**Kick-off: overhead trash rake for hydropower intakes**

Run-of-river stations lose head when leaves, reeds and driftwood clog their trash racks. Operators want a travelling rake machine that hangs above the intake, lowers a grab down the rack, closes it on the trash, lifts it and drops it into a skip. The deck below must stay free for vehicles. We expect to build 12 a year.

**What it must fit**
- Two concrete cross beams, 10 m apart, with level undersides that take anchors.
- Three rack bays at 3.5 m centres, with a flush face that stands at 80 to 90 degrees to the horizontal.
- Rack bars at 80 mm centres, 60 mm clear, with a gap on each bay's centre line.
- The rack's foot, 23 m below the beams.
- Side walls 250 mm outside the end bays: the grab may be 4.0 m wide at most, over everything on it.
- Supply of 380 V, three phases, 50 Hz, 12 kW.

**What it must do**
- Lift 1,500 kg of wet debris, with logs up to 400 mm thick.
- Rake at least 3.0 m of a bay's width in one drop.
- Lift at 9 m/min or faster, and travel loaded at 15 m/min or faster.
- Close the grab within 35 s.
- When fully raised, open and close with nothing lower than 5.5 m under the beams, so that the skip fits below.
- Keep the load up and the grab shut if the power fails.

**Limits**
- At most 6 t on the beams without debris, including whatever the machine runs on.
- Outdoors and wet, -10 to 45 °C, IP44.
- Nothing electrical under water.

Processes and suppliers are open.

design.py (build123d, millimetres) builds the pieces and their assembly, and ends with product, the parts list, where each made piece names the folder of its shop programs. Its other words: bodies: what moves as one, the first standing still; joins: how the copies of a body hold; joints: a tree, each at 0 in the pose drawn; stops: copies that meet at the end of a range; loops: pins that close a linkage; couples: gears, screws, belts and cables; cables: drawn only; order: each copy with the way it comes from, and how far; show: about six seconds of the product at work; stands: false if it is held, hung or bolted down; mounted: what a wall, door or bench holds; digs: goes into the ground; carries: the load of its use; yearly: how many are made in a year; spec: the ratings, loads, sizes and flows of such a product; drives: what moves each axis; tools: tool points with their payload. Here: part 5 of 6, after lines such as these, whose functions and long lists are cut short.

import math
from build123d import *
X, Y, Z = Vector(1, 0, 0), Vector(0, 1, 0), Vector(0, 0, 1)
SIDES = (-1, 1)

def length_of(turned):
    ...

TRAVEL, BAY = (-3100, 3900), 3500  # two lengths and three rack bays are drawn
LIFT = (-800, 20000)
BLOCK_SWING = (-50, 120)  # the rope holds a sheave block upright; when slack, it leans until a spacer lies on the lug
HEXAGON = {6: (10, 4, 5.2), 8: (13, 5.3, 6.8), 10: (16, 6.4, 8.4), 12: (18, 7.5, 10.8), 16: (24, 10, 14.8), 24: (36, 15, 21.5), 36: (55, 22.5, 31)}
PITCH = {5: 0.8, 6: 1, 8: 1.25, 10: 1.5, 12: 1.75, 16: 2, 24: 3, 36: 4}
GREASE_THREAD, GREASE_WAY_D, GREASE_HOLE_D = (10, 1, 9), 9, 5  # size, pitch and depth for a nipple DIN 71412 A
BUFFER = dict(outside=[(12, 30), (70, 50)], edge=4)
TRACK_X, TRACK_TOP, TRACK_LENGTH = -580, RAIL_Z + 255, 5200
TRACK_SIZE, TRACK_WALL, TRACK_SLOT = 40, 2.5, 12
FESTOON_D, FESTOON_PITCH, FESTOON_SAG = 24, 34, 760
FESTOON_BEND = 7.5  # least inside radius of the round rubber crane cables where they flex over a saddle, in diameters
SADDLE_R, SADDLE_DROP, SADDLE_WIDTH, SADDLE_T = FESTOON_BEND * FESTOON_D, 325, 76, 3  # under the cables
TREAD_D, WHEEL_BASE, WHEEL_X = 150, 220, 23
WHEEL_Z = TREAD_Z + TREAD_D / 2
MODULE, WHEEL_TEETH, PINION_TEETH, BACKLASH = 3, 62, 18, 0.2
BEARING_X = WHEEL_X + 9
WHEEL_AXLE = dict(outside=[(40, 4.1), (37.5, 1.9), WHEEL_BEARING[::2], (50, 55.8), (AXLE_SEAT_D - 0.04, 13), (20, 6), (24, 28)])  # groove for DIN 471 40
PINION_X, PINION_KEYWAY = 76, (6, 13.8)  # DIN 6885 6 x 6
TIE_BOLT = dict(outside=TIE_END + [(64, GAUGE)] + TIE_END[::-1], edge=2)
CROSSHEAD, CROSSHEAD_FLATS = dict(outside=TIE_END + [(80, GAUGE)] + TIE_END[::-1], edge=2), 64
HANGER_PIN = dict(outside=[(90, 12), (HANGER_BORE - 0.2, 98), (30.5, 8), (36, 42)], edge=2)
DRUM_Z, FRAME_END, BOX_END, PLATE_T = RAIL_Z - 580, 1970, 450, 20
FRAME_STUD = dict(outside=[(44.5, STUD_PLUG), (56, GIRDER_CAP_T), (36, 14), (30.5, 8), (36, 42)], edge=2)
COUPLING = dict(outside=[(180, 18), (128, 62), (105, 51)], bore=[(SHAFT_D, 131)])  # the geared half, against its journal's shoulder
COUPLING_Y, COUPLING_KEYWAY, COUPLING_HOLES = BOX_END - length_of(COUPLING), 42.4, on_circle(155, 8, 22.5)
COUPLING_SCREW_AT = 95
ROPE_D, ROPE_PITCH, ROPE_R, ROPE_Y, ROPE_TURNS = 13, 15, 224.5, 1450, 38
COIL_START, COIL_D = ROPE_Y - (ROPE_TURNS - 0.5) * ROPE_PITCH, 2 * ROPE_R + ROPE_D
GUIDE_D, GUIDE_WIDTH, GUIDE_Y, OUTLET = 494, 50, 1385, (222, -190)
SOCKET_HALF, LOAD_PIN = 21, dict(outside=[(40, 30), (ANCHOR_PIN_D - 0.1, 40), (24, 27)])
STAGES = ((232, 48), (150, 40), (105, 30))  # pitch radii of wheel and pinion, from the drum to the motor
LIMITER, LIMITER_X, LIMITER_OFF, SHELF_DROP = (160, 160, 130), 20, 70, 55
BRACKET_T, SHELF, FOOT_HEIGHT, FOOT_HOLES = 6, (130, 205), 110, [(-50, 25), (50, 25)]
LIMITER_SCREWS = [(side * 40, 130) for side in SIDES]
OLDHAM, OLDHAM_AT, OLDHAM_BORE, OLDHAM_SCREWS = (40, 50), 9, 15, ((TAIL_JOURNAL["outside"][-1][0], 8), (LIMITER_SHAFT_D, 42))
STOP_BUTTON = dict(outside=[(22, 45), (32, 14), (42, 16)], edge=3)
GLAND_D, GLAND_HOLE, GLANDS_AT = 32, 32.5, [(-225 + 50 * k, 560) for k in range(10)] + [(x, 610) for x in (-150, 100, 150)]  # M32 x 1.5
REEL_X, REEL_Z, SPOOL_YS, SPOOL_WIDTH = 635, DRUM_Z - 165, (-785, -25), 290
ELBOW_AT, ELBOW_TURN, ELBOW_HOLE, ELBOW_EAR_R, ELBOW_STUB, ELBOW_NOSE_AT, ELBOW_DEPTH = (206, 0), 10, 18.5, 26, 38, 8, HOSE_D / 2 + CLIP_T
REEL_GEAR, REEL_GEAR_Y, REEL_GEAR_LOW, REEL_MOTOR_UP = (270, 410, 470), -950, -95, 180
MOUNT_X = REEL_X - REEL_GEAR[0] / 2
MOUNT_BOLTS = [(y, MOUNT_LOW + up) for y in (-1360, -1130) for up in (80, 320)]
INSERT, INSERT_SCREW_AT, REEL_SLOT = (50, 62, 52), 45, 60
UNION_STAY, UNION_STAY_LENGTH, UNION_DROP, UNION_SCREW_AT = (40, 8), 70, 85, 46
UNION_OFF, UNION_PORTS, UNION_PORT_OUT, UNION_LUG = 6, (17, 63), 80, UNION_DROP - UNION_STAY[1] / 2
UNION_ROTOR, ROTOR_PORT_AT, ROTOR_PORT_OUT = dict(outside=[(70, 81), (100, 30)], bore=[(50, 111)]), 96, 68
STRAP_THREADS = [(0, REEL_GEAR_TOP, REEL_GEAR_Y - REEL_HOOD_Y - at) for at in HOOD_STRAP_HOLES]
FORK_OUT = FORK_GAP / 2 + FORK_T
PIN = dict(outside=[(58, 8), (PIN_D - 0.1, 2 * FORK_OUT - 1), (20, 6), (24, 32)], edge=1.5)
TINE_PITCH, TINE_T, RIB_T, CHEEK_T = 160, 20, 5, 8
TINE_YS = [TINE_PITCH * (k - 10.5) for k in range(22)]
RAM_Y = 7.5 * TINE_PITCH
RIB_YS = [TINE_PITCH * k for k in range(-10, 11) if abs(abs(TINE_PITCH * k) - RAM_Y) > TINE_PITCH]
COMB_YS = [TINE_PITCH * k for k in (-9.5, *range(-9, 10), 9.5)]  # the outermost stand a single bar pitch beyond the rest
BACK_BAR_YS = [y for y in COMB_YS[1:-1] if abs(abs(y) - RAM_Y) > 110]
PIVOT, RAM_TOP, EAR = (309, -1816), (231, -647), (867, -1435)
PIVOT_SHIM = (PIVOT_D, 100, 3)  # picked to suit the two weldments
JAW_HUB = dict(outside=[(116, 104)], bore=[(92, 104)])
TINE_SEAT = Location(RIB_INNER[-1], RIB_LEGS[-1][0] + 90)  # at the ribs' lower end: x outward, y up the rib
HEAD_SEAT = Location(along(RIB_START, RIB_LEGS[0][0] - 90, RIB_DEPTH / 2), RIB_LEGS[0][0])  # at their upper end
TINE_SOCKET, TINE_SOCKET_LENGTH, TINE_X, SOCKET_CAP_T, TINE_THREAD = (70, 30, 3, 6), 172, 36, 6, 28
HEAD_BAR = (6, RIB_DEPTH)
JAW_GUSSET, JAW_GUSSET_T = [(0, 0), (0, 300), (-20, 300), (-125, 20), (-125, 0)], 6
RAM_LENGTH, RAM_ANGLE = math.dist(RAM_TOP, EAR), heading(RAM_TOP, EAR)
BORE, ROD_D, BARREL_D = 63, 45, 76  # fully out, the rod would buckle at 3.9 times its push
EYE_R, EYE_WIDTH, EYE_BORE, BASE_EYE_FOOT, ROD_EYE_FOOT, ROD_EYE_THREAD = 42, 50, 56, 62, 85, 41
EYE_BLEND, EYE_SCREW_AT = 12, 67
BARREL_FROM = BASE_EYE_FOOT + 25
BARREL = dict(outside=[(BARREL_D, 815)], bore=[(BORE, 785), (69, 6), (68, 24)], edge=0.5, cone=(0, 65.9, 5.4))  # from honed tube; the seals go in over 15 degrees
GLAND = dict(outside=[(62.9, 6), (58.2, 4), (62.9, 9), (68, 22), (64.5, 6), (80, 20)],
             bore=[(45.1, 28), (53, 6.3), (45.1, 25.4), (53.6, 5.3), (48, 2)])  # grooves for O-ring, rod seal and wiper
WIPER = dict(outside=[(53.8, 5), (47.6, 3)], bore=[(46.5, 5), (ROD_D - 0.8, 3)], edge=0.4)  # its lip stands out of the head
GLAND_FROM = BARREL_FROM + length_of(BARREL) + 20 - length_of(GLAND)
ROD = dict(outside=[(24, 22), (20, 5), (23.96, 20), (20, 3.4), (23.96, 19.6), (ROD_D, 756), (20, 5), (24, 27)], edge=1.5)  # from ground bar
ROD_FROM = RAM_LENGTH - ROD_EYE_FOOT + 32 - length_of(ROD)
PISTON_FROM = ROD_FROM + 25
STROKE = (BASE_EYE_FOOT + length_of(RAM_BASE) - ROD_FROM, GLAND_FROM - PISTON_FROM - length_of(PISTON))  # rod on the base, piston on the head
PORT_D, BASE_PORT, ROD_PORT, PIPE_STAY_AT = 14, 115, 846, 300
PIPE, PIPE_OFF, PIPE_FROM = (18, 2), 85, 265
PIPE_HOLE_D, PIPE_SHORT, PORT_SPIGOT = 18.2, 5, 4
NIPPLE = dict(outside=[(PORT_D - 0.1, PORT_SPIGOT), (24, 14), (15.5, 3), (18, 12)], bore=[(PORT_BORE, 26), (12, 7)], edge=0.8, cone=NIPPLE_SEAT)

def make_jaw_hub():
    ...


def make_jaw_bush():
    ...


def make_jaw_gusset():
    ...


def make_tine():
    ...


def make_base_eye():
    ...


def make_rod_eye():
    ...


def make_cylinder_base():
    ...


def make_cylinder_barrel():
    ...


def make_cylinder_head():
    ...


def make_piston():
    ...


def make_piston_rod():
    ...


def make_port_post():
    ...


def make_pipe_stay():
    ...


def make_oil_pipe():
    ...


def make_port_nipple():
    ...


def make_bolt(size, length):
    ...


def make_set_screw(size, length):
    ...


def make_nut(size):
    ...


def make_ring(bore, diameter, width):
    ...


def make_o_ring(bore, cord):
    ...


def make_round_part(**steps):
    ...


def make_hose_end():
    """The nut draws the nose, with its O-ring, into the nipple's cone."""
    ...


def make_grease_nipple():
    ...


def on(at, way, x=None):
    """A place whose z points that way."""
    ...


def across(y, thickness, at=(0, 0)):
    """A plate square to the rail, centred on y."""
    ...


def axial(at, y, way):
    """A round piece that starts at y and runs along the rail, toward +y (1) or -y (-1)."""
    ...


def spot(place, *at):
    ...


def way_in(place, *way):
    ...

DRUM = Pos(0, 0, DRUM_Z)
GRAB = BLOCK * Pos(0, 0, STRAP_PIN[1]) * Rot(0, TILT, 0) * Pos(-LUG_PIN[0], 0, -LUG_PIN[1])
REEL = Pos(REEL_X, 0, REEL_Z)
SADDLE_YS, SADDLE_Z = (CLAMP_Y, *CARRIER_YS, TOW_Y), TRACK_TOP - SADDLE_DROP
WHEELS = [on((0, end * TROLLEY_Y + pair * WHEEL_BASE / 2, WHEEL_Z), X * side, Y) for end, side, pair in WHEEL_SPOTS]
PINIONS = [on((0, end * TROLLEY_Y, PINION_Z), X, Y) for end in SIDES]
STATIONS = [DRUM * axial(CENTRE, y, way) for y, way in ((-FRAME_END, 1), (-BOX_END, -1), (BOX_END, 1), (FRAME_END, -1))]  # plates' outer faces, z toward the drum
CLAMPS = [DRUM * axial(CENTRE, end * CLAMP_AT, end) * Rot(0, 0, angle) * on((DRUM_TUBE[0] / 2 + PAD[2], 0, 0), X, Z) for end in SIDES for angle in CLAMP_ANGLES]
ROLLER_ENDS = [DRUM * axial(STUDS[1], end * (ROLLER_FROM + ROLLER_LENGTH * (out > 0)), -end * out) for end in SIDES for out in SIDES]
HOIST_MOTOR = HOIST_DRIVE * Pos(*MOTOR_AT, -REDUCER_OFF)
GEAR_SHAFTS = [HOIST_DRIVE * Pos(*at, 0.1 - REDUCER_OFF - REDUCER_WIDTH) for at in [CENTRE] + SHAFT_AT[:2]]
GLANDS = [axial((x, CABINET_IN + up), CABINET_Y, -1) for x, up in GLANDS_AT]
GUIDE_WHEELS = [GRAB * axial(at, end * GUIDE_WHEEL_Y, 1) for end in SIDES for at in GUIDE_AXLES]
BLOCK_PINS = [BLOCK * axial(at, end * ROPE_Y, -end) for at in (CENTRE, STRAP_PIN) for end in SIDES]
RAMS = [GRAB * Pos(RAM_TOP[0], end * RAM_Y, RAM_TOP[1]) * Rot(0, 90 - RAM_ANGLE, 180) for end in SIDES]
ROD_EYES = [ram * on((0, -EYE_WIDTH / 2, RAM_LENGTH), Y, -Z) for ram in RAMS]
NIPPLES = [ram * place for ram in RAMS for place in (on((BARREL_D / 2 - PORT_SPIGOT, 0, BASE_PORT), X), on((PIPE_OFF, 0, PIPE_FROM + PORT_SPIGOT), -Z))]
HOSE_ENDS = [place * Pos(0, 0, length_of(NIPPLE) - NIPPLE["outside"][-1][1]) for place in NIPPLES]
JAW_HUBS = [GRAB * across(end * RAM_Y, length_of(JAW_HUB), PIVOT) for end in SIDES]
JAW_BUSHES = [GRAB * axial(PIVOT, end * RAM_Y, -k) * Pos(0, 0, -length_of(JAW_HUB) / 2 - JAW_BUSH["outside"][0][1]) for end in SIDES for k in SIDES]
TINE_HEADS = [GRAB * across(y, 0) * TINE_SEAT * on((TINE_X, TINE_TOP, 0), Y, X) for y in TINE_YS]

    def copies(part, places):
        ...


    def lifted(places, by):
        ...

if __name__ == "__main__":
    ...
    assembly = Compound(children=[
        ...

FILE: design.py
        *copies(make_jaw_gusset(), [GRAB * across(end * (RAM_Y + out * FORK_OUT), 0) * HEAD_SEAT * Pos(-HEAD_BAR[0], 0) * Rot(-90 * end * out, 0, 0) * Pos(0, 0, -JAW_GUSSET_T / 2) for end in SIDES for out in SIDES]),  # Jaw gusset
        *copies(make_jaw_hub(), JAW_HUBS),  # Jaw hub
        *copies(make_grease_nipple(), [place * on((0, JAW_HUB["outside"][0][0] / 2, length_of(JAW_HUB) / 2), Y) for place in JAW_HUBS]),  # Hub grease nipple
        *copies(make_jaw_bush(), JAW_BUSHES),  # Jaw bush
        *copies(make_ring(*PIVOT_SHIM), lifted(JAW_BUSHES, -PIVOT_SHIM[2])),  # Pivot shim
        *copies(make_tine(), [GRAB * across(y, TINE_T) * TINE_SEAT for y in TINE_YS]),  # Tine
        *copies(make_bolt(12, 25), lifted(TINE_HEADS, SOCKET_CAP_T)),  # Tine bolt

        *copies(make_base_eye(), [ram * on((0, -EYE_WIDTH / 2, 0), Y, Z) for ram in RAMS]),  # Base eye
        *copies(make_cylinder_base(), lifted(RAMS, BASE_EYE_FOOT)),  # Cylinder base
        *copies(make_cylinder_barrel(), lifted(RAMS, BARREL_FROM)),  # Cylinder barrel
        *copies(make_cylinder_head(), lifted(RAMS, GLAND_FROM)),  # Cylinder head
        *copies(make_o_ring(58, 3), lifted(RAMS, GLAND_FROM + 8)),  # Head O-ring
        *copies(make_ring(ROD_D - 1.2, 53.2, 5.7), lifted(RAMS, GLAND_FROM + 28.3)),  # Rod seal
        *copies(make_round_part(**WIPER), lifted(RAMS, GLAND_FROM + 59.9)),  # Rod wiper
        *copies(make_piston_rod(), lifted(RAMS, ROD_FROM)),  # Piston rod
        *copies(make_o_ring(20, 2.5), lifted(RAMS, PISTON_FROM + 23.7)),  # Piston O-ring
        *copies(make_piston(), lifted(RAMS, PISTON_FROM)),  # Piston
        *copies(make_ring(52.6, BORE + 0.8, 8), lifted(RAMS, PISTON_FROM + 18.5)),  # Piston seal
        *copies(make_ring(60, BORE - 0.06, 9.5), lifted(RAMS, PISTON_FROM + 4.1)),  # Piston guide ring
        *copies(make_nut(24), lifted(RAMS, PISTON_FROM - HEXAGON[24][2])),  # Piston lock nut
        *copies(make_rod_eye(), ROD_EYES),  # Rod eye
        *copies(make_set_screw(8, 12), [place * on((EYE_SCREW_AT, 24, EYE_WIDTH / 2), Y) for place in ROD_EYES]),  # Eye screw
        *copies(make_port_post(), [ram * on((BARREL_D / 2 - PORT_SPIGOT, 0, ROD_PORT), X, -Z) for ram in RAMS]),  # Port post
        *copies(make_pipe_stay(), [ram * on((BARREL_D / 2, 0, PIPE_STAY_AT), X, -Z) for ram in RAMS]),  # Pipe stay
        *copies(make_oil_pipe(), [ram * Pos(PIPE_OFF, 0, PIPE_FROM) for ram in RAMS]),  # Oil pipe
        *copies(make_port_nipple(), NIPPLES),  # Port nipple
        *copies(make_hose_end(), HOSE_ENDS),  # Hose end
    ])


# ================================================================ product
def one(piece, number=1):
    return f"{piece}-{number}"


def some(piece, count, lot=0):
    """A lot of consecutive copies: the first, second, ... run of that many."""
    return [one(piece, lot * count + k + 1) for k in range(count)]


def each(pieces, number=1):
    return [one(piece, number) for piece in pieces.split(", ")]


def lots(counts, lot=0):
    return [name for piece, count in counts.items() for name in some(piece, count, lot)]


def made(pieces, material, finish):
    return {piece: {"folder": piece.lower().replace(" ", "_"), "material": material, "finish": finish} for piece in pieces.split(", ")}


def bought(pieces, name, **more):
    return {piece: {"bought": name, **more} for piece in pieces.split(", ")}


def thread(male, d, start, end, pitch=None):
    start, end = [(0, 0, at) if isinstance(at, (int, float)) else at for at in (start, end)]
    return {"male": male, "d": d, "pitch": pitch or PITCH[d], "from": start, "to": end}


def threaded(turned, k, pitch=None, side="outside"):
    """The thread on a step of a turned piece."""
    start = sum(length for _, length in turned[side][:k])
    return thread(side == "outside", turned[side][k][0], start, start + turned[side][k][1], pitch)


S235, S355, C45, CRMO, STAINLESS, WEAR, BRONZE = ("mild steel S235", "structural steel S355", "steel C45", "alloy steel 42CrMo4",
                                                  "stainless steel 420", "wear steel 450 HB", "phosphor bronze")
RED, RAIL_RED, REEL_RED, GREEN, BLUE, NAVY, BLACK, BROWN, SLATE = (f"{colour} paint" for colour in (
    "#d62a17", "#b5413e", "#a5281f", "#356f58", "#24528a", "#17416b", "#1b1b1d", "#6b453c", "#3f4f6b"))
SADDLE_KIND = f"buffers and saddle R{SADDLE_R:g} for two round rubber crane cables of {FESTOON_D} mm (rated for a saddle radius of {FESTOON_BEND} x D)"
TRAVEL_UNIT = "geared motor 380 V 0.8 kW with helical gearbox, 50 N m at 145 rpm, spring brake and encoder"
HOIST_UNIT = "geared motor 380 V 7.5 kW 970 rpm, shaft-mounted helical reducer 63.4:1, spring brake 150 N m"
COUPLING_UNIT = "flanged gear coupling with one rigid half, 5000 N m, long hubs, bore 75"
REEL_UNIT = "hose reel drive, torque motor 380 V with brake and reducer, 215 N m"
LIMITER_UNIT = "geared cam limit switch, 4 contacts, IP65"
SHEAVE_UNIT = "rolled rope sheave 388 for 13 mm rope, on sealed roller bearings, bore 40, greased through its pin"
UNION_UNIT = "rotary union with a through bore of 50, two passages, 21 MPa"
GUIDE_THREAD = thread(False, COIL_D, -GUIDE_WIDTH / 2, GUIDE_WIDTH / 2, ROPE_PITCH)

PIECES = {
    **made("Rail head, Rail web, Rail foot", S355, RAIL_RED),
    **made("End stop, Stop gusset, Track arm, Arm foot, Tow post, Tow arm, End flag", S235, RAIL_RED),
    **made("Idle plate, Drive plate, Crosshead, Hanger, Hanger boss, End plate, Reducer plate, Middle plate, Girder, Girder cap, Tie tube, Frame stud, "
           "Anchor lug, Bearer, Torque bracket, Reel mount, Reel gusset, Reel bracket", S355, GREEN),
    **made("Gauge spacer, Box floor, Box side, Box hatch, Box lid, Bolt pad, Cable rung, Limiter foot, Limiter shelf, Encoder tongue, Cabinet floor, Cabinet shell, Cabinet roof, "
           "Mounting bar, Door frame, Door rim, Cabinet door, Union stay", S235, GREEN),
    **made("Tie bolt, Bearing housing", C45, GREEN),
    **made("Wheel axle, Hanger pin, Pinion", CRMO, "blackened steel"),  # black zinc flake, as on the wheels
    **made("Idle wheel, Driven wheel, Line shaft", C45, "blackened steel"),
    **made("Drum barrel, Drum flange, Drum diaphragm, Tail journal, Inner journal, Rope roller", S355, BROWN),
    **made("Drive journal", CRMO, BROWN),
    "Clamp pad": {"folder": "bolt_pad", "material": S235, "finish": BROWN},
    **made("Bearing cover, Bearing cap, Roller collar", S235, BLACK),
    **made("Rope clamp", C45, BLACK),
    **made("Roller bush, Side pad", "acetal (POM)", "black plastic"),
    **made("Motor hood, Motor hood gable, Hood angle, Reel hood, Reel hood gable, Ballast bar, Strap spacer", S235, RED),
    **made("Door gasket", "foam", "black rubber"),
    **made("Reel shaft, Reel drive stub, Reel tail stub, Reel spider, Feed spider, Reel hoop, Spool barrel", S235, REEL_RED),
    **made("Sheave cover, Block strap, Rope guard, Lifting lug, Lug boss, Cross beam, Upright, Back bar, Inner side plate, Outer side plate, Column flange, "
           "Column cap, Toe rod, Toe shoe, Axle boss, Inner boss, Keeper plate, Pivot bracket, Pivot boss, Cylinder lug, Valve plate, Jaw rib, "
           "Jaw cheek, Jaw tube, Jaw tube cap, Middle head bar, End head bar, Jaw gusset, Jaw hub, Hose post, Hood strap, Top beam, Lifting lug rib, "
           "Cylinder lug rib, Beam cap, Tine socket, Socket cap, Anchor wing, Wing rib", S355, RED),
    **made("Comb tooth, Jaw arm, Tine beam", WEAR, RED),
    **made("Tine", WEAR, BLACK),
    **made("Guide wheel rim, Guide wheel web, Guide wheel hub", S355, BLACK),
    **made("Guide axle, Pivot pin", STAINLESS, BLACK),
    "Block pin": {"folder": "pin", "material": STAINLESS, "finish": RED},
    "Cylinder pin": {"folder": "pin", "material": STAINLESS, "finish": BLACK},
    **made("Locating ring", S235, "steel"),
    **made("Pin sleeve", STAINLESS, "steel"),
    **made("Pad sleeve", "stainless steel 304", "steel"),
    **made("Eye bush, Guide bush, Jaw bush", BRONZE, "bronze"),
    **made("Base eye, Rod eye, Cylinder base, Cylinder barrel, Port post, Pipe stay, Oil pipe, Port nipple", S355, NAVY),
    **made("Cylinder head", "cast iron", NAVY),
    **made("Piston", "cast iron", "cast iron"),
    **made("Piston rod", C45, "chrome"),

    **bought("Earth stud, Clip screw", "ISO4017 M6x12 with thread lock"),
    **bought("Door screw, Hose clip bolt", "ISO4017 M6x16 with thread lock"),
    **bought("Bracket bolt", "ISO4017 M8x16 with thread lock"),
    **bought("Lid bolt, Hatch bolt, Limiter bolt", "ISO4017 M8x20 with thread lock"),
    **bought("Gearmotor bolt, Strap bolt", "ISO4017 M8x25 with thread lock"),
    **bought("Union bolt", "ISO4017 M10x20 with thread lock"),
    **bought("Keeper bolt", "ISO4017 M10x20 with thread lock", finish=RED),
    **bought("Pack bolt, Hood bolt", "ISO4017 M12x20 with thread lock"),
    **bought("Valve bolt, Clamp bolt", "ISO4017 M12x30 with thread lock"),
    **bought("Cap bolt, Cleat bolt, Hose clamp bolt", "ISO4017 M12x50 with thread lock"),
    **bought("Cover bolt", "ISO4017 M12x60 with thread lock", finish=BLACK),
    **bought("Cabinet bolt", "ISO4017 M12x16 with thread lock"),
    **bought("Mount bolt", "ISO4017 M16x30 with thread lock"),
    **bought("Reel bearing bolt", "ISO4017 M16x35 with thread lock"),
    **bought("Tine bolt", "ISO4017 M12x25 with thread lock", finish=RED),
    **bought("Spacer bolt", "ISO4017 M12x100", finish=RED),
    **bought("Spacer nut", "ISO4032 M12 with thread lock", finish=RED),
    **bought("Stop bolt, Reducer bolt", "ISO4017 M16x50 with thread lock"),
    **bought("Torque bolt", "ISO4017 M24x150 with thread lock"),
    **bought("Coupling bolt", "ISO4017 M10x50"),
    **bought("Coupling nut", "ISO4032 M10 with thread lock"),
    **bought("DIN rail screw", "ISO4762 M5x8 with thread lock"),
    **bought("Encoder screw", "ISO4762 M5x10 with thread lock"),
    **bought("Switch screw", "ISO4762 M5x16 with thread lock"),
    **bought("Pad screw", "ISO4762 M12x45 with thread lock", finish="blackened steel"),
    **bought("Pad washer", "ISO7089 M12", finish="blackened steel"),
    **bought("Eye screw", "ISO4026 M8x12 with thread lock"),
    **bought("Collar screw", "ISO4026 M10x12 with thread lock"),
    **bought("Coupling screw", "ISO4026 M10x10 with thread lock"),
    **bought("Limiter coupling screw", "ISO4026 M6x10 with thread lock"),
    **bought("Union screw", "ISO4026 M8x25 with thread lock"),
    **bought("Earth nut, Hose clip nut", "ISO4032 M6"),
    **bought("Buffer nut", "ISO4032 M12 with thread lock"),
    **bought("Stop nut", "ISO4032 M16"),
    **bought("Axle nut, Load pin nut", "ISO4032 M24 with thread lock"),
    **bought("Pin lock nut, Piston lock nut", "all-metal lock nut M24, stainless", material="stainless steel 304", finish="steel", threads=[thread(False, 24, 0, HEXAGON[24][2])]),
    **bought("Tie nut, Tie lock nut, Hanger nut, Frame nut", "hexagon nut M36, class 8, with thread lock", material="steel", finish=GREEN, threads=[thread(False, 36, 0, HEXAGON[36][2])]),
    **bought("Axle washer", "ISO7089 M24"),
    **bought("Pin washer", "washer DIN 7349 25 x 50, stainless", material="stainless steel 304", finish="steel"),
    **bought("Hanger washer", "washer DIN 125 37 x 66", material="steel", finish="zinc steel"),
    **bought("Pivot shim", "shim washers DIN 988 80 x 100, stainless, a pack of 3 mm", material="stainless steel 304", finish="steel"),
    **bought("Pin grease nipple, Axle grease nipple, Hub grease nipple, Hanger grease nipple", "grease nipple DIN 71412 A M10 x 1, stainless",
             material="stainless steel 304", finish="steel", threads=[thread(True, GREASE_THREAD[0], 0, -5.5, GREASE_THREAD[1])]),
    **bought("Axle circlip", "circlip DIN 471 40", material="spring steel", finish="blackened steel", flexible=True),
    **bought("Wheel circlip", "circlip DIN 472 80", material="spring steel", finish="blackened steel", flexible=True),
    **bought("Pinion circlip", "circlip DIN 471 22", material="spring steel", finish="blackened steel", flexible=True),
    **bought("Shaft key", "parallel key DIN 6885 A 20 x 12 x 110", material="steel", finish="steel"),
    **bought("Drive key", "parallel key DIN 6885 A 20 x 12 x 280", material="steel", finish="steel"),
    **bought("Reel key", "parallel key DIN 6885 A 14 x 9 x 80", material="steel", finish="steel"),
    **bought("Wheel bearing inner ring", "double row ball bearing 3208-2RS 40 x 80 x 30.2", material="steel", finish="steel", grams=200),
    **bought("Wheel bearing outer ring", "double row ball bearing 3208-2RS 40 x 80 x 30.2", material="steel", finish="steel", grams=400),
    **bought("Drum bearing inner ring", "sealed spherical roller bearing BS2-2216-2RS 80 x 140 x 40", material="steel", finish="steel", grams=800),
    **bought("Drum bearing outer ring", "sealed spherical roller bearing BS2-2216-2RS 80 x 140 x 40", material="steel", finish="steel", grams=1600),
    **bought("Reel bearing housing", "flange bearing FY 50 TF", material="cast iron", finish=GREEN, grams=2100),
    **bought("Reel bearing inner ring", "flange bearing FY 50 TF", material="steel", finish="steel", grams=400,
             threads=[thread(False, 8, (INSERT[0] / 2, 0, INSERT_SCREW_AT), (INSERT[1] / 2, 0, INSERT_SCREW_AT))]),
    **bought("Reel bearing screw", "ISO4026 M8x8 with thread lock"),
    **bought("Buffer", "crane buffer 70 x 50 with M12 stud", material="rubber EPDM", finish="black rubber", grams=300, threads=[threaded(BUFFER, 0)]),
    **bought("Festoon track", "festoon C-track 40 x 40 x 2.5", material=S235, finish="dark grey paint"),
    **bought("Festoon clamp", f"festoon end clamp with {SADDLE_KIND}", material="steel", finish="zinc steel", grams=2400),
    **bought("Festoon carrier", f"festoon cable trolley with {SADDLE_KIND}, on four sealed ball bearing rollers", material="steel", finish="zinc steel", grams=1840),
    **bought("Towed carrier", f"festoon towing trolley with two tow chains, {SADDLE_KIND}, on four sealed ball bearing rollers", material="steel", finish="zinc steel", grams=1840),
    **bought("Tow eye bolt", "eye bolt M8 x 40", material="steel", finish="zinc steel", threads=[thread(True, 8, 0, -40)]),
    **bought("Tow nut", "ISO4032 M8 with thread lock"),
    **bought("Travel gearmotor", TRAVEL_UNIT, material="cast iron", finish=SLATE, grams=31000),
    **bought("Travel gearmotor shaft", TRAVEL_UNIT, material="steel", finish="steel", grams=4000),
    **bought("Travel switch, End switch", "inductive proximity switch 24 V, 40 x 40 x 118, range 20 mm, metal base, IP67", material="aluminium", finish=BLACK, grams=260),
    **bought("Coupling", COUPLING_UNIT, material="steel", finish="blackened steel",
             threads=[thread(False, 10, (COUPLING_KEYWAY, 0, COUPLING_SCREW_AT), (COUPLING["outside"][-1][0] / 2, 0, COUPLING_SCREW_AT))]),
    **bought("Coupling hub", COUPLING_UNIT, material="steel", finish="blackened steel"),
    **bought("Limiter coupling", "Oldham coupling 40 x 50, bores 20 and 12, for 2 mm of offset", material="aluminium", finish="aluminium",
             threads=[thread(False, 6, (0, bore / 2, at), (0, OLDHAM[0] / 2, at)) for bore, at in OLDHAM_SCREWS]),
    **bought("Torque buffer", "torque arm buffer 80 x 25 x 40, 90 Shore A", material="rubber NBR", finish="black rubber"),
    **bought("Torque washer", "washer for a torque arm buffer 25 x 80 x 10", material="steel", finish="zinc steel"),
    **bought("Hoist reducer", HOIST_UNIT, material="cast iron", finish=BLUE, grams=130000),
    **bought("Reducer output", HOIST_UNIT, material="steel", finish="steel", grams=70000),
    **bought("Reducer third shaft", HOIST_UNIT, material="steel", finish="steel", grams=32000),
    **bought("Reducer second shaft", HOIST_UNIT, material="steel", finish="steel", grams=16000),
    **bought("Hoist motor stator", HOIST_UNIT, material="cast iron", finish=BLUE, grams=85000),
    **bought("Hoist motor rotor", HOIST_UNIT, material="steel", finish="steel", grams=38000),
    **bought("Hoist brake", HOIST_UNIT, material="steel", finish="blackened steel", grams=15000),
    **bought("Hoist motor cowl", HOIST_UNIT, material="steel", finish=BLUE, grams=4000),
    **bought("Grooved sleeve", "split grooved drum sleeve 426, weld-on, for 13 mm rope at 15 pitch, right-hand", material=S355, finish=BROWN),
    **bought("Left grooved sleeve", "split grooved drum sleeve 426, weld-on, for 13 mm rope at 15 pitch, left-hand", material=S355, finish=BROWN),
    **bought("Wound rope", "galvanised wire rope 13 mm 6 x 36 IWRC, 106 kN", material="steel", finish="#5d504c paint", grams=38000,
             threads=[thread(True, COIL_D, 0, ROPE_TURNS * ROPE_PITCH, ROPE_PITCH)]),
    **bought("Rope guide", "hoist rope guide ring for 13 mm rope, right-hand", material="cast iron", finish=BROWN, grams=9000, threads=[GUIDE_THREAD]),
    **bought("Left rope guide", "hoist rope guide ring for 13 mm rope, left-hand", material="cast iron", finish=BROWN, grams=9000, threads=[GUIDE_THREAD]),
    **bought("Wedge socket", "wedge socket for 13 mm rope", material="steel", finish="zinc steel", grams=1800),
    **bought("Load pin", "load measuring pin 25 mm, 20 kN, 4-20 mA", material="stainless steel 304", finish="steel", grams=500, threads=[threaded(LOAD_PIN, 2)]),
    **bought("Rope clip", "wire rope clip EN 13411-5 size 13", material="steel", finish="zinc steel", grams=200),
    **bought("Height limiter", LIMITER_UNIT, material="aluminium", finish="#e8b830 paint", grams=2500,
             threads=[thread(False, 8, (x, -SHELF_DROP, at + BRACKET_T), (x, 18 - SHELF_DROP, at + BRACKET_T)) for x, at in LIMITER_SCREWS]),
    **bought("Limiter shaft", LIMITER_UNIT, material="steel", finish="steel", grams=230),
    **bought("Depth encoder", "multiturn absolute encoder 24 V, blind hollow shaft 12, IP67", material="aluminium", finish=BLACK, grams=250),
    **bought("Power pack", "hydraulic power pack 380 V 2.2 kW, 9 L/min at 12 MPa, with 15 L tank, filter, relief valve, 4/3 valve 24 V and pressure switch, all to IP54",
             material="steel", finish=SLATE, grams=58000),
    **bought("Emergency stop button", "emergency stop button 22 mm, 2 NC, IP65", material="PA6", finish="red plastic", grams=70, threads=[threaded(STOP_BUTTON, 0, 1)]),
    **bought("Stop button nut", "ring nut M22 x 1", material="PA6", finish="black plastic", grams=3, threads=[thread(False, 22, 0, 6, 1)]),
    **bought("DIN rail", "top hat rail EN 60715 35 x 7.5", material="steel", finish="zinc steel"),
    **bought("Terminal strip", "clip-on terminal blocks, 4 ways 10 mm2 and 110 ways 4 mm2 in two decks, with earth", material="PA6 V0", finish="grey plastic", grams=900),
    **bought("Circuit breaker", "clip-on circuit breaker with earth leakage trip, 4 poles 400 V 40 A", material="PA6 V0", finish="white plastic", grams=500),
    **bought("Control breaker", "clip-on circuit breaker, 3 poles 400 V 4 A", material="PA6 V0", finish="white plastic", grams=350),
    **bought("Phase relay", "clip-on phase sequence relay 380 V", material="PA6 V0", finish="grey plastic", grams=150),
    **bought("Main contactor", "clip-on contactor 400 V 40 A, coil 24 V", material="PA6 V0", finish="dark grey plastic", grams=900),
    **bought("Power supply", "clip-on power supply 380 V to 24 V 5 A", material="aluminium", finish="aluminium", grams=650),
    **bought("Controller", "clip-on PLC 24 V with encoder and 4-20 mA inputs and radio receiver", material="PC V0", finish="dark grey plastic", grams=500),
    **bought("Motor starter", "clip-on reversing starter 400 V 25 A with short-circuit and overload trips and brake output, coils 24 V", material="PA6 V0", finish="grey plastic", grams=1100),
    **bought("Travel inverter", "clip-on frequency inverter 400 V 2.2 kW 5.8 A with ramps, creep speed, braking resistor and brake output",
             material="PC V0", finish="dark grey plastic", grams=1600),
    **bought("Cable gland", "cable gland M32 x 1.5 with reducing insert, IP68", material="PA6", finish="black plastic", grams=35, threads=[thread(True, GLAND_D, 0, -12, 1.5)]),
    **bought("Gland nut", "lock nut M32 x 1.5", material="PA6", finish="black plastic", grams=6, threads=[thread(False, GLAND_D, 0, 7, 1.5)]),
    **bought("Cable cleat", "twin clamp for cable or hose of 24 mm", material="aluminium", finish=BLACK),
    **bought("Hose clamp", "one-bolt clamp for hose of 24 mm", material="aluminium", finish=BLACK),
    **bought("Cable clip", "P-clip DIN 3016 for 12 mm", material="stainless steel 304", finish="steel"),
    **bought("Hose clip", "P-clip DIN 3016 for 24 mm", material="stainless steel 304", finish="steel"),
    **bought("Grommet", "grommet 21 x 32 for a 3 mm wall", material="rubber EPDM", finish="black rubber"),
    **bought("Hose end", "hose fitting DKOL M18 x 1.5 with swivel nut, DN8", material="steel", finish="zinc steel", threads=[thread(False, 18, 0, 12, 1.5)]),
    **bought("Spool hose end", "hose fitting DKOL M18 x 1.5 with swivel nut, DN12", material="steel", finish="zinc steel", threads=[thread(False, 18, 0, 12, 1.5)]),
    **bought("Spool elbow", "bulkhead elbow ISO 8434-1 12L", material="steel", finish="zinc steel",
             threads=[thread(True, 18, 0, ELBOW_STUB, 1.5), thread(True, 18, *[(0, ELBOW_NOSE_AT + at, -ELBOW_DEPTH) for at in (18, length_of(NIPPLE))], 1.5)]),
    **bought("Elbow nut", "bulkhead lock nut M18 x 1.5", material="steel", finish="zinc steel", threads=[thread(False, 18, 0, 6, 1.5)]),
    **bought("Pipe coupling", "straight cutting ring coupling ISO 8434-1 12L", material="steel", finish="zinc steel"),
    **bought("Wound hose", "hydraulic hose DN12 EN 853 2ST, 27 MPa, 26 m", material="rubber NBR", finish="black rubber", grams=17000),
    **bought("Reel reducer", REEL_UNIT, material="cast iron", finish=REEL_RED, grams=52000,
             threads=[thread(False, 16, (MOUNT_X - REEL_X, z - REEL_Z, REEL_GEAR_Y - y), (MOUNT_X - REEL_X + 26, z - REEL_Z, REEL_GEAR_Y - y)) for y, z in MOUNT_BOLTS]
             + [thread(False, 8, (x, y, z), (x, y - 18, z)) for x, y, z in STRAP_THREADS]),
    **bought("Reel reducer output", REEL_UNIT, material="steel", finish="steel", grams=9000),
    **bought("Reel motor", REEL_UNIT, material="cast iron", finish="#2b3340 paint", grams=30000),
    **bought("Reel motor cowl", REEL_UNIT, material="steel", finish=GREEN, grams=700),
    **bought("Rotary union", UNION_UNIT, material="steel", finish="zinc steel", grams=5000,
             threads=[thread(False, 10, (0, -UNION_LUG, UNION_SCREW_AT - UNION_OFF), (0, 18 - UNION_LUG, UNION_SCREW_AT - UNION_OFF))]),
    **bought("Rotary union spindle", UNION_UNIT, material="steel", finish="steel", grams=2500, threads=[thread(False, 8, (0, 25, ROTOR_PORT_AT), (0, 50, ROTOR_PORT_AT))]),
    **bought("Sheave", SHEAVE_UNIT, material="steel", finish=BLACK, grams=14000),
    **bought("Sheave inner ring", SHEAVE_UNIT, material="steel", finish="steel", grams=400),
    **bought("Valve block", "manifold with twin pilot-operated check valves and shock relief valves set to 15 MPa, rated 21 MPa, ports M18 x 1.5", material="steel", finish="dark grey paint", grams=16000),
    **bought("Head O-ring", "ORING 58x3", material="rubber NBR"),
    **bought("Piston O-ring", "ORING 20x2.5", material="rubber NBR"),
    **bought("Rod seal", "rod seal 45 x 53 x 5.7", material="rubber NBR", finish="blue rubber"),  # lip seals are drawn solid, at their lips' free size
    **bought("Rod wiper", "rod wiper 45 x 53.6 x 5 / 8", material="rubber NBR", finish="black rubber"),
    **bought("Piston seal", "piston seal 63 x 53 x 8", material="rubber NBR", finish="blue rubber"),
    **bought("Piston guide ring", "piston guide tape 9.7 x 1.5, bronze-filled, cut from the roll", material="PTFE", finish="brown plastic", flexible=True),
}

for piece, threads in {
    "Wheel axle": [threaded(WHEEL_AXLE, 6)],
    "Tie bolt": [threaded(TIE_BOLT, 0), threaded(TIE_BOLT, 6)],
    "Crosshead": [threaded(CROSSHEAD, 0), threaded(CROSSHEAD, 6)],
    "Hanger pin": [threaded(HANGER_PIN, 3)],
    "Frame stud": [threaded(FRAME_STUD, 4)],
    "Block pin": [threaded(PIN, 3)],
    "Cylinder pin": [threaded(PIN, 3)],
    "Cylinder barrel": [threaded(BARREL, 2, 2, "bore")],
    "Cylinder head": [threaded(GLAND, 3, 2)],
    "Piston rod": [threaded(ROD, 0), threaded(ROD, 7)],
    "Rod eye": [thread(False, 24, (ROD_EYE_FOOT, 0, EYE_WIDTH / 2), (ROD_EYE_FOOT - 34, 0, EYE_WIDTH / 2))],
}.items():
    PIECES[piece]["threads"] = threads

ENDS = ((1, -1), (2, 1))  # the number of a copy, and its end of the machine
WHEEL_NAMES = some("Idle wheel", 4) + some("Driven wheel", 4)
JOURNAL_NAMES = ["Tail journal-1", "Inner journal-1", "Inner journal-2", "Drive journal-1"]
SLEEVE_NAMES, GUIDE_NAMES = each("Left grooved sleeve, Grooved sleeve"), each("Left rope guide, Rope guide")  # the near drum is wound left-handed
SPIDER_NAMES = [name for n, _ in ENDS for name in each("Reel spider, Feed spider", n)]
SADDLE_BODIES = ["rail"] + [f"carrier {n}" for n in range(1, 6)]
SWITCHGEAR = [["Terminal strip-1"], each("Circuit breaker, Control breaker, Phase relay, Main contactor, Power supply, Controller"), some("Motor starter", 3) + ["Travel inverter-1"]]

BODIES = {
    "rail": some("Rail head", 2),
    "hoist": lots({  # the frame can rock on its hanger pins, and the reducer on its buffers
        "Idle plate": 2, "Drive plate": 2, "Wheel axle": 8, "Axle washer": 8, "Axle nut": 8, "Wheel bearing inner ring": 8, "Axle circlip": 8,
        "Travel gearmotor": 2, "Gearmotor bolt": 8, "Travel switch": 1, "End switch": 2, "Switch screw": 6, "Tie bolt": 4, "Crosshead": 2, "Gauge spacer": 12,
        "Hanger grease nipple": 2, "Torque bracket": 1, "Torque buffer": 2, "Torque washer": 1, "Cable clip": 2, "Clip screw": 2, "Tie nut": 12, "Tie lock nut": 12, "Hanger": 4,
        "Hanger pin": 2, "Hanger washer": 2, "Hanger nut": 2, "Hanger boss": 2, "End plate": 1, "Reducer plate": 1, "Middle plate": 2, "Girder": 2,
        "Girder cap": 4, "Tie tube": 2, "Frame stud": 8, "Frame nut": 8, "Box floor": 1, "Box side": 1, "Box hatch": 1, "Hatch bolt": 4, "Grommet": 2, "Box lid": 1, "Lid bolt": 4, "Bolt pad": 11,
        "Power pack": 1, "Pack bolt": 4, "Cable rung": 4, "Cable cleat": 1, "Cleat bolt": 1, "Roller collar": 4, "Collar screw": 4, "Bearing housing": 4,
        "Drum bearing outer ring": 4, "Locating ring": 4, "Bearing cover": 1, "Bearing cap": 4, "Cover bolt": 6, "Cap bolt": 18, "Anchor lug": 2, "Wedge socket": 2,
        "Load pin": 2, "Load pin nut": 2, "Rope clip": 4, "Hoist reducer": 1, "Hoist motor stator": 1, "Hoist brake": 1, "Hoist motor cowl": 1,
        "Torque bolt": 1, "Motor hood": 1, "Motor hood gable": 1, "Hood angle": 2, "Hood bolt": 2, "Limiter foot": 1, "Limiter shelf": 1,
        "Encoder tongue": 1, "Height limiter": 1, "Depth encoder": 1, "Encoder screw": 2, "Limiter bolt": 2, "Bracket bolt": 2, "Bearer": 2,
        "Cabinet floor": 1, "Cabinet shell": 1, "Cabinet roof": 1, "Cabinet bolt": 4, "Earth stud": 3, "Earth nut": 2, "Mounting bar": 2, "Door frame": 1, "Door rim": 1, "Door gasket": 1, "Cabinet door": 1,
        "Door screw": 12, "Emergency stop button": 1, "Stop button nut": 1, "DIN rail": 3, "DIN rail screw": 6, "Cable gland": len(GLANDS), "Gland nut": len(GLANDS), "Reel reducer": 1,
        "Reel motor": 1, "Reel motor cowl": 1, "Reel mount": 1, "Reel gusset": 2, "Mount bolt": 4, "Reel bracket": 1, "Reel bearing housing": 1,
        "Reel bearing bolt": 4, "Rotary union": 1, "Union stay": 1, "Union bolt": 1, "Reel hood": 1, "Reel hood gable": 1, "Hood strap": 1,
        "Strap bolt": 2, "Tow post": 2, "Tow arm": 2, "Tow eye bolt": 2, "Tow nut": 2}) + sum(SWITCHGEAR, []),
    **{f"carrier {n}": [one("Festoon carrier", n)] for n in range(1, 5)},
    "carrier 5": ["Towed carrier-1"],
    **{f"wheel {n}": [wheel] + each("Wheel bearing outer ring, Wheel circlip", n) for n, wheel in enumerate(WHEEL_NAMES, 1)},
    **{f"pinion {n}": each("Pinion, Pinion circlip, Travel gearmotor shaft", n) for n, _ in ENDS},
    "drums": JOURNAL_NAMES + SLEEVE_NAMES + lots({
        "Drum barrel": 2, "Drum flange": 4, "Drum diaphragm": 4, "Drum bearing inner ring": 4, "Line shaft": 1, "Coupling": 2, "Shaft key": 4,
        "Coupling hub": 2, "Coupling bolt": 16, "Coupling nut": 16, "Drive key": 1, "Coupling screw": 2, "Wound rope": 2, "Clamp pad": 4, "Rope clamp": 4, "Clamp bolt": 4,
        "Reducer output": 1, "Reducer bolt": 1, "Limiter shaft": 1, "Limiter coupling": 1, "Limiter coupling screw": 2}),
    "third shaft": ["Reducer third shaft-1"],
    "second shaft": ["Reducer second shaft-1"],
    "hoist rotor": ["Hoist motor rotor-1"],
    **{f"rope guide {n}": [guide] for n, guide in enumerate(GUIDE_NAMES, 1)},
    **{f"roller {n}": lots({"Rope roller": 1, "Roller bush": 2}, n - 1) for n, _ in ENDS},
    "reel": lots({
        "Reel shaft": 1, "Reel drive stub": 1, "Reel key": 1, "Reel tail stub": 1, "Reel spider": 2, "Feed spider": 2, "Reel hoop": 4, "Spool barrel": 2, "Wound hose": 2,
        "Spool elbow": 2, "Elbow nut": 2, "Spool hose end": 2, "Hose clip": 2, "Hose clip bolt": 2, "Hose clip nut": 2, "Pipe coupling": 1, "Union screw": 1,
        "Reel reducer output": 1, "Reel bearing inner ring": 1, "Reel bearing screw": 1, "Rotary union spindle": 1}),
    "grab": lots({
        "Cross beam": 1, "Top beam": 1, "Ballast bar": 1, "Lifting lug": 2, "Lifting lug rib": 4, "Lug boss": 2, "Eye bush": 2, "Upright": 2, "Back bar": len(BACK_BAR_YS),
        "Inner side plate": 2, "Outer side plate": 2, "Column flange": 2, "Column cap": 2, "Comb tooth": len(COMB_YS), "Toe rod": 2, "Toe shoe": 4, "Axle boss": 4,
        "Inner boss": 4, "Guide axle": 4, "Axle grease nipple": 4, "Keeper plate": 6, "Keeper bolt": 12, "Side pad": 4, "Pad sleeve": 8, "Pad washer": 8, "Pad screw": 8,
        "Pivot bracket": 4, "Pivot boss": 4, "Pivot pin": 2, "Cylinder lug": 4, "Cylinder lug rib": 8, "Valve plate": 1, "Valve block": 1, "Valve bolt": 4,
        "Hose post": 2, "Hose clamp": 2, "Hose clamp bolt": 2, "Cylinder pin": 2})
    + lots({"Pin washer": 2, "Pin lock nut": 2, "Pin grease nipple": 2}, 2) + some("Pin sleeve", 2, 1),
    **{f"block {n}": lots({"Block strap": 2, "Sheave cover": 2, "Rope guard": 2, "Strap spacer": 2, "Spacer bolt": 2, "Spacer nut": 2, "Sheave inner ring": 1, "Pin sleeve": 1}, n - 1)
       + [name for k in (n, n + 2) for name in each("Block pin, Pin washer, Pin lock nut, Pin grease nipple", k)] for n, _ in ENDS},
    **{f"sheave {n}": [one("Sheave", n)] for n, _ in ENDS},
    **{f"guide wheel {k + 1}": lots({"Guide wheel rim": 1, "Guide wheel web": 1, "Guide wheel hub": 1, "Guide bush": 2}, k) for k in range(4)},
    "jaw": lots({
        "Jaw arm": 4, "Jaw rib": len(RIB_YS), "Jaw cheek": 2, "Jaw tube": 2, "Jaw tube cap": 4, "Tine beam": 2, "Middle head bar": 1, "End head bar": 2, "Jaw gusset": 4,
        "Beam cap": 2, "Jaw hub": 2, "Hub grease nipple": 2, "Jaw bush": 4, "Pivot shim": 4, **dict.fromkeys(("Tine socket", "Socket cap", "Tine", "Tine bolt"), len(TINE_YS))})
    + some("Cylinder pin", 2, 1) + lots({"Pin washer": 2, "Pin lock nut": 2, "Pin grease nipple": 2}, 3) + some("Pin sleeve", 2, 2),
    **{f"barrel {n}": each("Cylinder barrel, Base eye, Cylinder base, Cylinder head, Head O-ring, Rod seal, Rod wiper, Port post, Pipe stay, Oil pipe", n)
       + lots({"Port nipple": 2, "Hose end": 2}, n - 1) + [one("Eye bush", n + 2)] for n, _ in ENDS},
    **{f"rod {n}": each("Piston rod, Piston O-ring, Piston, Piston seal, Piston guide ring, Piston lock nut, Rod eye, Eye screw", n) + [one("Eye bush", n + 4)] for n, _ in ENDS},
}


def joint(kind, body, parent, at, axis=Y, **more):
    return {"name": body, "type": kind, "on": parent, "moves": body, "at": at, "axis": axis, **more}


def ear_angle(out):
    """The angle at the jaw's pivot between a cylinder's two pins, with the rod this far out."""
    a, b = math.dist(PIVOT, RAM_TOP), math.dist(PIVOT, EAR)
    return math.degrees(math.acos((a * a + b * b - (RAM_LENGTH + out) ** 2) / (2 * a * b)))


JAW_SWING = [ear_angle(out) - ear_angle(0) for out in STROKE]
LIFT_PER_DEGREE = math.radians(ROPE_R) / 2  # two falls
JOINTS = [
    joint("slide", "hoist", "rail", (0, 0, WHEEL_Z), name="travel", range=TRAVEL),
    joint("cord", "grab", "hoist", (ROPE_R, -ROPE_Y, DRUM_Z), -Z, name="lift", range=LIFT),  # the grab hangs in four falls of two ropes, and can swing
    joint("hinge", "jaw", "grab", (GRAB * axial(PIVOT, 0, 1)).position, range=JAW_SWING),
    *[joint("hinge", f"wheel {n}", "hoist", spot(place, 0, 0, BEARING_X), -X) for n, place in enumerate(WHEELS, 1)],
    *[joint("hinge", f"pinion {n}", "hoist", spot(place, 0, 0, PINION_X), -X) for n, place in enumerate(PINIONS, 1)],
    *[joint("slide", f"carrier {n}", "rail", (TRACK_X, y, TRACK_TOP - TRACK_SIZE / 2), range=[n / 5 * end for end in TRAVEL]) for n, y in enumerate(SADDLE_YS[1:], 1)],
    joint("hinge", "drums", "hoist", DRUM.position, range=[lift / LIFT_PER_DEGREE for lift in LIFT]),
    joint("hinge", "third shaft", "hoist", GEAR_SHAFTS[1].position),
    joint("hinge", "second shaft", "hoist", GEAR_SHAFTS[2].position),
    joint("hinge", "hoist rotor", "hoist", HOIST_MOTOR.position),
    *[joint("slide", f"rope guide {n}", "hoist", (0, end * GUIDE_Y, DRUM_Z), Y * -end, range=[lift / LIFT_PER_DEGREE * ROPE_PITCH / 360 for lift in LIFT]) for n, end in ENDS],
    *[joint("hinge", f"roller {n}", "hoist", place.position) for n, place in enumerate(ROLLER_ENDS[::2], 1)],
    joint("hinge", "reel", "hoist", REEL.position),  # its torque motor only keeps the hoses taut, and they turn it with the lift
    *[joint("hinge", f"block {n}", "grab", place.position, range=BLOCK_SWING, holds_by="load") for n, place in enumerate(BLOCK_PINS[2:], 1)],
    *[joint("hinge", f"sheave {n}", f"block {n}", place.position) for n, place in enumerate(BLOCK_PINS[:2], 1)],
    *[joint("hinge", f"guide wheel {n}", "grab", place.position) for n, place in enumerate(GUIDE_WHEELS, 1)],
    *[joint("hinge", f"barrel {n}", "grab", ram.position) for n, ram in enumerate(RAMS, 1)],
    *[joint("slide", f"rod {n}", f"barrel {n}", spot(ram, 0, 0, GLAND_FROM), way_in(ram, 0, 0, 1), name=f"cylinder {n}", range=STROKE) for n, ram in enumerate(RAMS, 1)],
]

COUPLES = [
    *[{"follows": f"wheel {k + 5}", "drive": "travel", "ratio": math.degrees(2 / TREAD_D), "friction": True, "between": [wheel, one("Rail foot", k // 2 + 1)]}
      for k, wheel in enumerate(some("Driven wheel", 4))],
    *[{"follows": f"pinion {n}", "drive": f"wheel {2 * n + 3}", "ratio": -WHEEL_TEETH / PINION_TEETH, "between": [one("Pinion", n), one("Driven wheel", 2 * n - 1)]} for n, _ in ENDS],
    {"follows": "lift", "drive": "drums", "ratio": LIFT_PER_DEGREE, "drum": "Drum barrel-1"},
    {"follows": "third shaft", "drive": "drums", "ratio": -STAGES[0][0] / STAGES[0][1], "unit": True, "between": ["Reducer third shaft-1", "Reducer output-1"]},
    {"follows": "second shaft", "drive": "third shaft", "ratio": -STAGES[1][0] / STAGES[1][1], "unit": True, "between": ["Reducer second shaft-1", "Reducer third shaft-1"]},
    {"follows": "hoist rotor", "drive": "second shaft", "ratio": -STAGES[2][0] / STAGES[2][1], "unit": True, "between": ["Hoist motor rotor-1", "Reducer second shaft-1"]},
    *[{"follows": f"rope guide {n}", "drive": "drums", "ratio": ROPE_PITCH / 360, "left": end < 0, "between": [GUIDE_NAMES[n - 1], one("Wound rope", n)]} for n, end in ENDS],
    *[{"follows": f"carrier {n}", "drive": "travel", "ratio": n / 5, "cable": True} for n in range(1, 6)],
]


def join(how, first, second):
    """Joins two lists of copies in step; the shorter one is shared out evenly over the longer."""
    first, second = [[names] if isinstance(names, str) else names for names in (first, second)]
    count = max(len(first), len(second))
    return [[first[k * len(first) // count], second[k * len(second) // count], how] for k in range(count)]


def weld(first, *others):
    return [pair for other in others for pair in join("weld", first, other)]


HEAD_BARS = ["End head bar-1" if y < -RAM_Y else "End head bar-2" if y > RAM_Y else "Middle head bar-1" for y in RIB_YS]
ARM_BARS = ["Middle head bar-1", "End head bar-1", "Middle head bar-1", "End head bar-2"]
TINE_SOCKETS = some("Tine socket", len(TINE_YS))
JOINS = [  # welds are MAG fillets; the rail's lengths are butt welded on site
    *weld(some("Rail web", 2), some("Rail head", 2), some("Rail foot", 2)),
    *weld(each("Rail head, Rail web, Rail foot"), each("Rail head, Rail web, Rail foot", 2)),
    *weld(some("Anchor wing", 4), some("Rail head", 2)), *weld(some("Arm foot", 7), some("Rail web", 2), some("Track arm", 7)),
    *weld(some("Wing rib", 8), some("Anchor wing", 4), some("Rail head", 2), some("Rail web", 2)), *weld(some("End flag", 2), some("Rail web", 2)),
    *weld(some("Track arm", 7), some("Festoon track", 2)), *weld("Track arm-4", "Festoon track-2"),
    *weld(some("Stop gusset", 8), some("End stop", 4)),
    *join("clamp", "Festoon clamp-1", "Festoon track-1"),
    *weld(some("Hanger", 4), some("Crosshead", 2)),
    *weld(some("Hanger boss", 2), each("End plate, Reducer plate")),
    *weld(some("Bearer", 2), "Reducer plate-1", some("Bolt pad", 11)[7:]),
    *weld(some("Middle plate", 2), "Box floor-1", *some("Girder", 2), *some("Tie tube", 2), "Box side-1"),
    *weld("Box side-1", "Box floor-1"),
    *weld(some("Girder cap", 4), some("Girder", 2) * 2, some("Frame stud", 2, 1) + some("Frame stud", 2, 3)),
    *weld(some("Tie tube", 2), some("Frame stud", 2), some("Frame stud", 2, 2)),
    *weld(some("Bolt pad", 4), "Box floor-1"),
    *weld(some("Bolt pad", 7)[4:] + some("Anchor lug", 2), "Girder-1"), *weld(some("Cable rung", 4), *some("Girder", 2)),
    *weld(some("Tow post", 2), "Girder-1", some("Tow arm", 2)), *weld(some("Anchor lug", 2), "Tie tube-1"), *weld("Torque bracket-1", "Reducer plate-1"),
    *weld(some("Reel gusset", 2), "Girder-2", "Reel mount-1"),
    *weld("Reel bracket-1", "Middle plate-2", "Union stay-1"),
    *join("press", some("Roller bush", 4), some("Rope roller", 2)),
    *weld(some("Drum diaphragm", 4), some("Drum barrel", 2), JOURNAL_NAMES),
    *weld(some("Drum flange", 4), some("Drum barrel", 2), JOURNAL_NAMES),
    *join("press", some("Drum bearing inner ring", 4), JOURNAL_NAMES),
    *weld(some("Drum barrel", 2), SLEEVE_NAMES, some("Clamp pad", 4)),  # the sleeve's two halves are drawn as one
    *join("linked", some("Wound rope", 2), SLEEVE_NAMES),
    *weld("Motor hood-1", "Motor hood gable-1", some("Hood angle", 2)),
    *weld("Limiter shelf-1", "Limiter foot-1", "Encoder tongue-1"),
    *weld("Cabinet shell-1", "Cabinet floor-1", "Cabinet roof-1", some("Mounting bar", 2)),
    *weld("Door frame-1", each("Cabinet shell, Cabinet floor, Cabinet roof")), *weld("Door rim-1", "Cabinet door-1"),
    *join("glue", "Door gasket-1", "Cabinet door-1"),
    *[pair for n, devices in enumerate(SWITCHGEAR, 1) for pair in join("clamp", devices, one("DIN rail", n))],
    *weld("Reel shaft-1", "Reel drive stub-1", "Reel tail stub-1"),
    *weld(SPIDER_NAMES, "Reel shaft-1", some("Reel hoop", 4), some("Spool barrel", 2)),
    *weld("Reel hood gable-1", "Reel hood-1", "Hood strap-1"),
    *weld(some("Sheave cover", 4), some("Block strap", 4), some("Rope guard", 4)),
    *weld(some("Lifting lug", 2), "Top beam-1", some("Lug boss", 2)), *weld(some("Lifting lug rib", 4), some("Lifting lug", 2), "Top beam-1"),
    *weld(some("Upright", 2) + some("Back bar", len(BACK_BAR_YS)) + some("Inner side plate", 2), "Top beam-1", "Cross beam-1"),
    *weld("Ballast bar-1", some("Inner side plate", 2)),
    *weld(some("Column flange", 2), some("Inner side plate", 2), some("Outer side plate", 2)),
    *weld(some("Column cap", 2), some("Inner side plate", 2), some("Outer side plate", 2)),
    *weld(some("Comb tooth", len(COMB_YS)), "Cross beam-1", "Ballast bar-1"),
    *weld(some("Toe shoe", 4), lots({"Outer side plate": 2, "Inner side plate": 2}), some("Toe rod", 2) * 2),
    *weld(some("Axle boss", 4), some("Outer side plate", 2)), *weld(some("Inner boss", 4), some("Inner side plate", 2)),
    *weld(some("Pivot bracket", 4), some("Upright", 2), some("Pivot boss", 4)),
    *weld("Top beam-1", some("Cylinder lug", 4), some("Cylinder lug rib", 8)[1::2], "Valve plate-1", some("Hose post", 2)),
    *weld(some("Cylinder lug", 4), some("Upright", 2), some("Cylinder lug rib", 8)), *weld(some("Cylinder lug rib", 8)[::2], some("Upright", 2)),
    *weld(some("Guide wheel web", 4), some("Guide wheel rim", 4), some("Guide wheel hub", 4)),
    *join("press", some("Guide bush", 8), some("Guide wheel hub", 4)),
    *weld(some("Jaw rib", len(RIB_YS)), "Tine beam-1", *some("Jaw tube", 2), HEAD_BARS),
    *weld(some("Jaw cheek", 2), some("Beam cap", 2), *some("Jaw tube", 2), some("End head bar", 2)),
    *weld(some("Jaw tube cap", 4), some("Jaw tube", 2)),
    *weld("Tine beam-1", "Tine beam-2"), *weld(some("Beam cap", 2) + TINE_SOCKETS, *some("Tine beam", 2)), *weld(TINE_SOCKETS, some("Socket cap", len(TINE_YS))),
    *weld(some("Jaw arm", 4), *some("Tine beam", 2), *some("Jaw tube", 2), ARM_BARS, some("Jaw hub", 2), some("Jaw gusset", 4)),
    *weld(some("Jaw gusset", 4), ARM_BARS),
    *join("press", some("Jaw bush", 4), some("Jaw hub", 2)),
    *join("press", some("Eye bush", 6), lots({"Lug boss": 2, "Base eye": 2, "Rod eye": 2})),
    *weld(some("Cylinder base", 2), some("Base eye", 2), some("Cylinder barrel", 2)),
    *weld(some("Cylinder barrel", 2), some("Port post", 2), some("Pipe stay", 2), some("Port nipple", 4)[::2]),
    *weld(some("Oil pipe", 2), some("Port post", 2), some("Pipe stay", 2), some("Port nipple", 4)[1::2]),
]


def put(names, way=None, travel=100, **more):
    step = {"put": [names] if isinstance(names, str) else names, **more}
    return step if way is None else {**step, "from": way, "travel": travel}


def group(name, steps, way=None, travel=100, **more):
    """Built aside, then put in."""
    return [{"group": name, "steps": steps}, put("@" + name, way, travel, **more)]


FORWARD, UP = way_in(GRAB, 1, 0, 0), way_in(GRAB, 0, 0, 1)
TINE_UP, HEAD_OUT = way_in(TINE_HEADS[0], 0, 0, 1), way_in(GRAB * across(0, 0) * HEAD_SEAT, -1, 0, 0)
RAM_OUT, RAM_SIDE = way_in(RAMS[0], 0, 0, 1), way_in(RAMS[0], 1, 0, 0)


def trolley_side_steps(lot, plate, side):
    """A side plate with its two wheels; the driven ones get their gearmotor first."""
    out, n = X * side, lot - 1
    steps = [put(plate), put(some("Wheel axle", 2, lot), -out), put(some("Axle washer", 2, lot), out), put(some("Axle nut", 2, lot), out)]
    if side > 0:
        steps += [put(each("Travel gearmotor, Travel gearmotor shaft", n), out),
                  *[put(some("Gearmotor bolt", 2, 2 * n - k), path=[out * 28, Z * 300 * up]) for k, up in ENDS],
                  put(one("Pinion", n), -out), put(one("Pinion circlip", n), -out)]
    for k in (2 * lot + 1, 2 * lot + 2):
        steps += group(f"travel wheel {k}", [put(WHEEL_NAMES[k - 1]), put(each("Wheel bearing inner ring, Wheel bearing outer ring", k), -out),
                                             put(one("Wheel circlip", k), -out)], -out)
    return group(f"trolley side {lot + 1}", steps + [put(some("Axle circlip", 2, lot), -out)], out, 200)


def drum_steps(n, end):
    steps = [put(one("Drum barrel", n)), put(SLEEVE_NAMES[n - 1], Y * end, 1100)]
    for k, way in zip((2 * n - 1, 2 * n), SIDES):
        steps += [*group(f"journal {k}", [put(JOURNAL_NAMES[k - 1]), put(one("Drum diaphragm", k), Y * -way)], Y * way, 300), put(one("Drum flange", k), Y * way, 300),
                  put(one("Clamp pad", k), way_in(CLAMPS[k - 1], 0, 0, 1))]
    steps += [put(one("Wound rope", n), in_place="wound")]
    for k in (2 * n - 1, 2 * n):
        steps += [put(name, way_in(CLAMPS[k - 1], 0, 0, 1)) for name in each("Rope clamp, Clamp bolt", k)]
    return group(f"drum {n}", steps, Y * end, 1800) + [put(GUIDE_NAMES[n - 1], in_place="opened")]


def bearing_steps(k, way):
    rings = some("Locating ring", 2, k - 2) if k in (2, 3) else []
    stack = rings[:1] + [each("Drum bearing inner ring, Drum bearing outer ring", k)] + rings[1:]
    return group(f"drum bearing {k}", [put(one("Bearing housing", k)), *[put(names, way_in(STATIONS[k - 1], 0, 0, -1)) for names in stack]], way, 420)


def roller_steps(n, end):
    out, (inner, outer) = Y * end, (2 * n - 1, 2 * n)
    return [put(one("Roller collar", inner), out, 1500),
            *group(f"rope roller {n}", [put(one("Rope roller", n)), put(one("Roller bush", inner), -out), put(one("Roller bush", outer), out)], out, 1500),
            put(one("Roller collar", outer), out, 400), put(some("Collar screw", 2, n - 1), -Z)]


def pin_steps(pin, n, end):
    return [put(pin, Y * end, 140), put(one("Pin washer", n), Y * -end, 50), put(one("Pin lock nut", n), Y * -end, 50), put(one("Pin grease nipple", n), Y * end, 30)]


def cylinder_steps(n):
    head = [put(one("Cylinder head", n)), put(one("Rod seal", n), -RAM_OUT), put(one("Rod wiper", n), RAM_OUT), put(one("Head O-ring", n), -RAM_OUT)]  # seal and wiper are folded in
    rod = [put(one("Piston rod", n)), *group(f"cylinder head {n}", head, -RAM_OUT, 900),
           *[put(name, -RAM_OUT) for name in each("Piston O-ring, Piston, Piston seal, Piston lock nut", n)], put(one("Piston guide ring", n), in_place="wound")]
    return group(f"cylinder {n}", [
        put(one("Cylinder barrel", n)), put(one("Cylinder base", n), -RAM_OUT), put(one("Base eye", n), -RAM_OUT),
        put(each("Port post, Pipe stay", n) + [one("Port nipple", 2 * n - 1)], RAM_SIDE), put(one("Oil pipe", n), -RAM_OUT, 700),
        put(one("Port nipple", 2 * n), -RAM_OUT), put(one("Eye bush", n + 2), Y), *group(f"piston and rod {n}", rod, RAM_OUT, 900),
        put(one("Rod eye", n), RAM_OUT), put(one("Eye screw", n), way_in(ROD_EYES[0], 0, 1, 0)),
        put(one("Eye bush", n + 4), Y), put([one("Pin sleeve", n + 2), one("Pin sleeve", n + 4)], Y),
        put(one("Hose end", 2 * n), -RAM_OUT, 30), put(one("Hose end", 2 * n - 1), RAM_SIDE)], RAM_SIDE, 300)


HOIST_FRAME_STEPS = [
    put("Box floor-1"), put(some("Middle plate", 2) + some("Bolt pad", 4), Z), put(some("Tie tube", 2), Y, 2600), put(some("Girder", 2), Z, 200),
    put("Box side-1", X),
    *[step for n, end in ENDS for step in (put(one("Anchor lug", n), Y * end, 550), put(some("Girder cap", 2, n - 1), Y * end), put(some("Frame stud", 4, n - 1), Y * end))],
    put(some("Bolt pad", 7)[4:] + some("Cable rung", 4) + some("Tow post", 2), Z), put(some("Tow arm", 2), Z),
    put(some("Reel gusset", 2) + ["Reel bracket-1"], X), put("Reel mount-1", X), put("Union stay-1", -Y),
]
REEL_STEPS = [put("Reel shaft-1")]
for k in range(1, 5):
    REEL_STEPS += group(f"reel flange {k}", [put(SPIDER_NAMES[k - 1]), put(one("Reel hoop", k), Y)], Y, 1300)
    REEL_STEPS += [put(one("Spool barrel", (k + 1) // 2), Y, 1300)] * (k % 2)
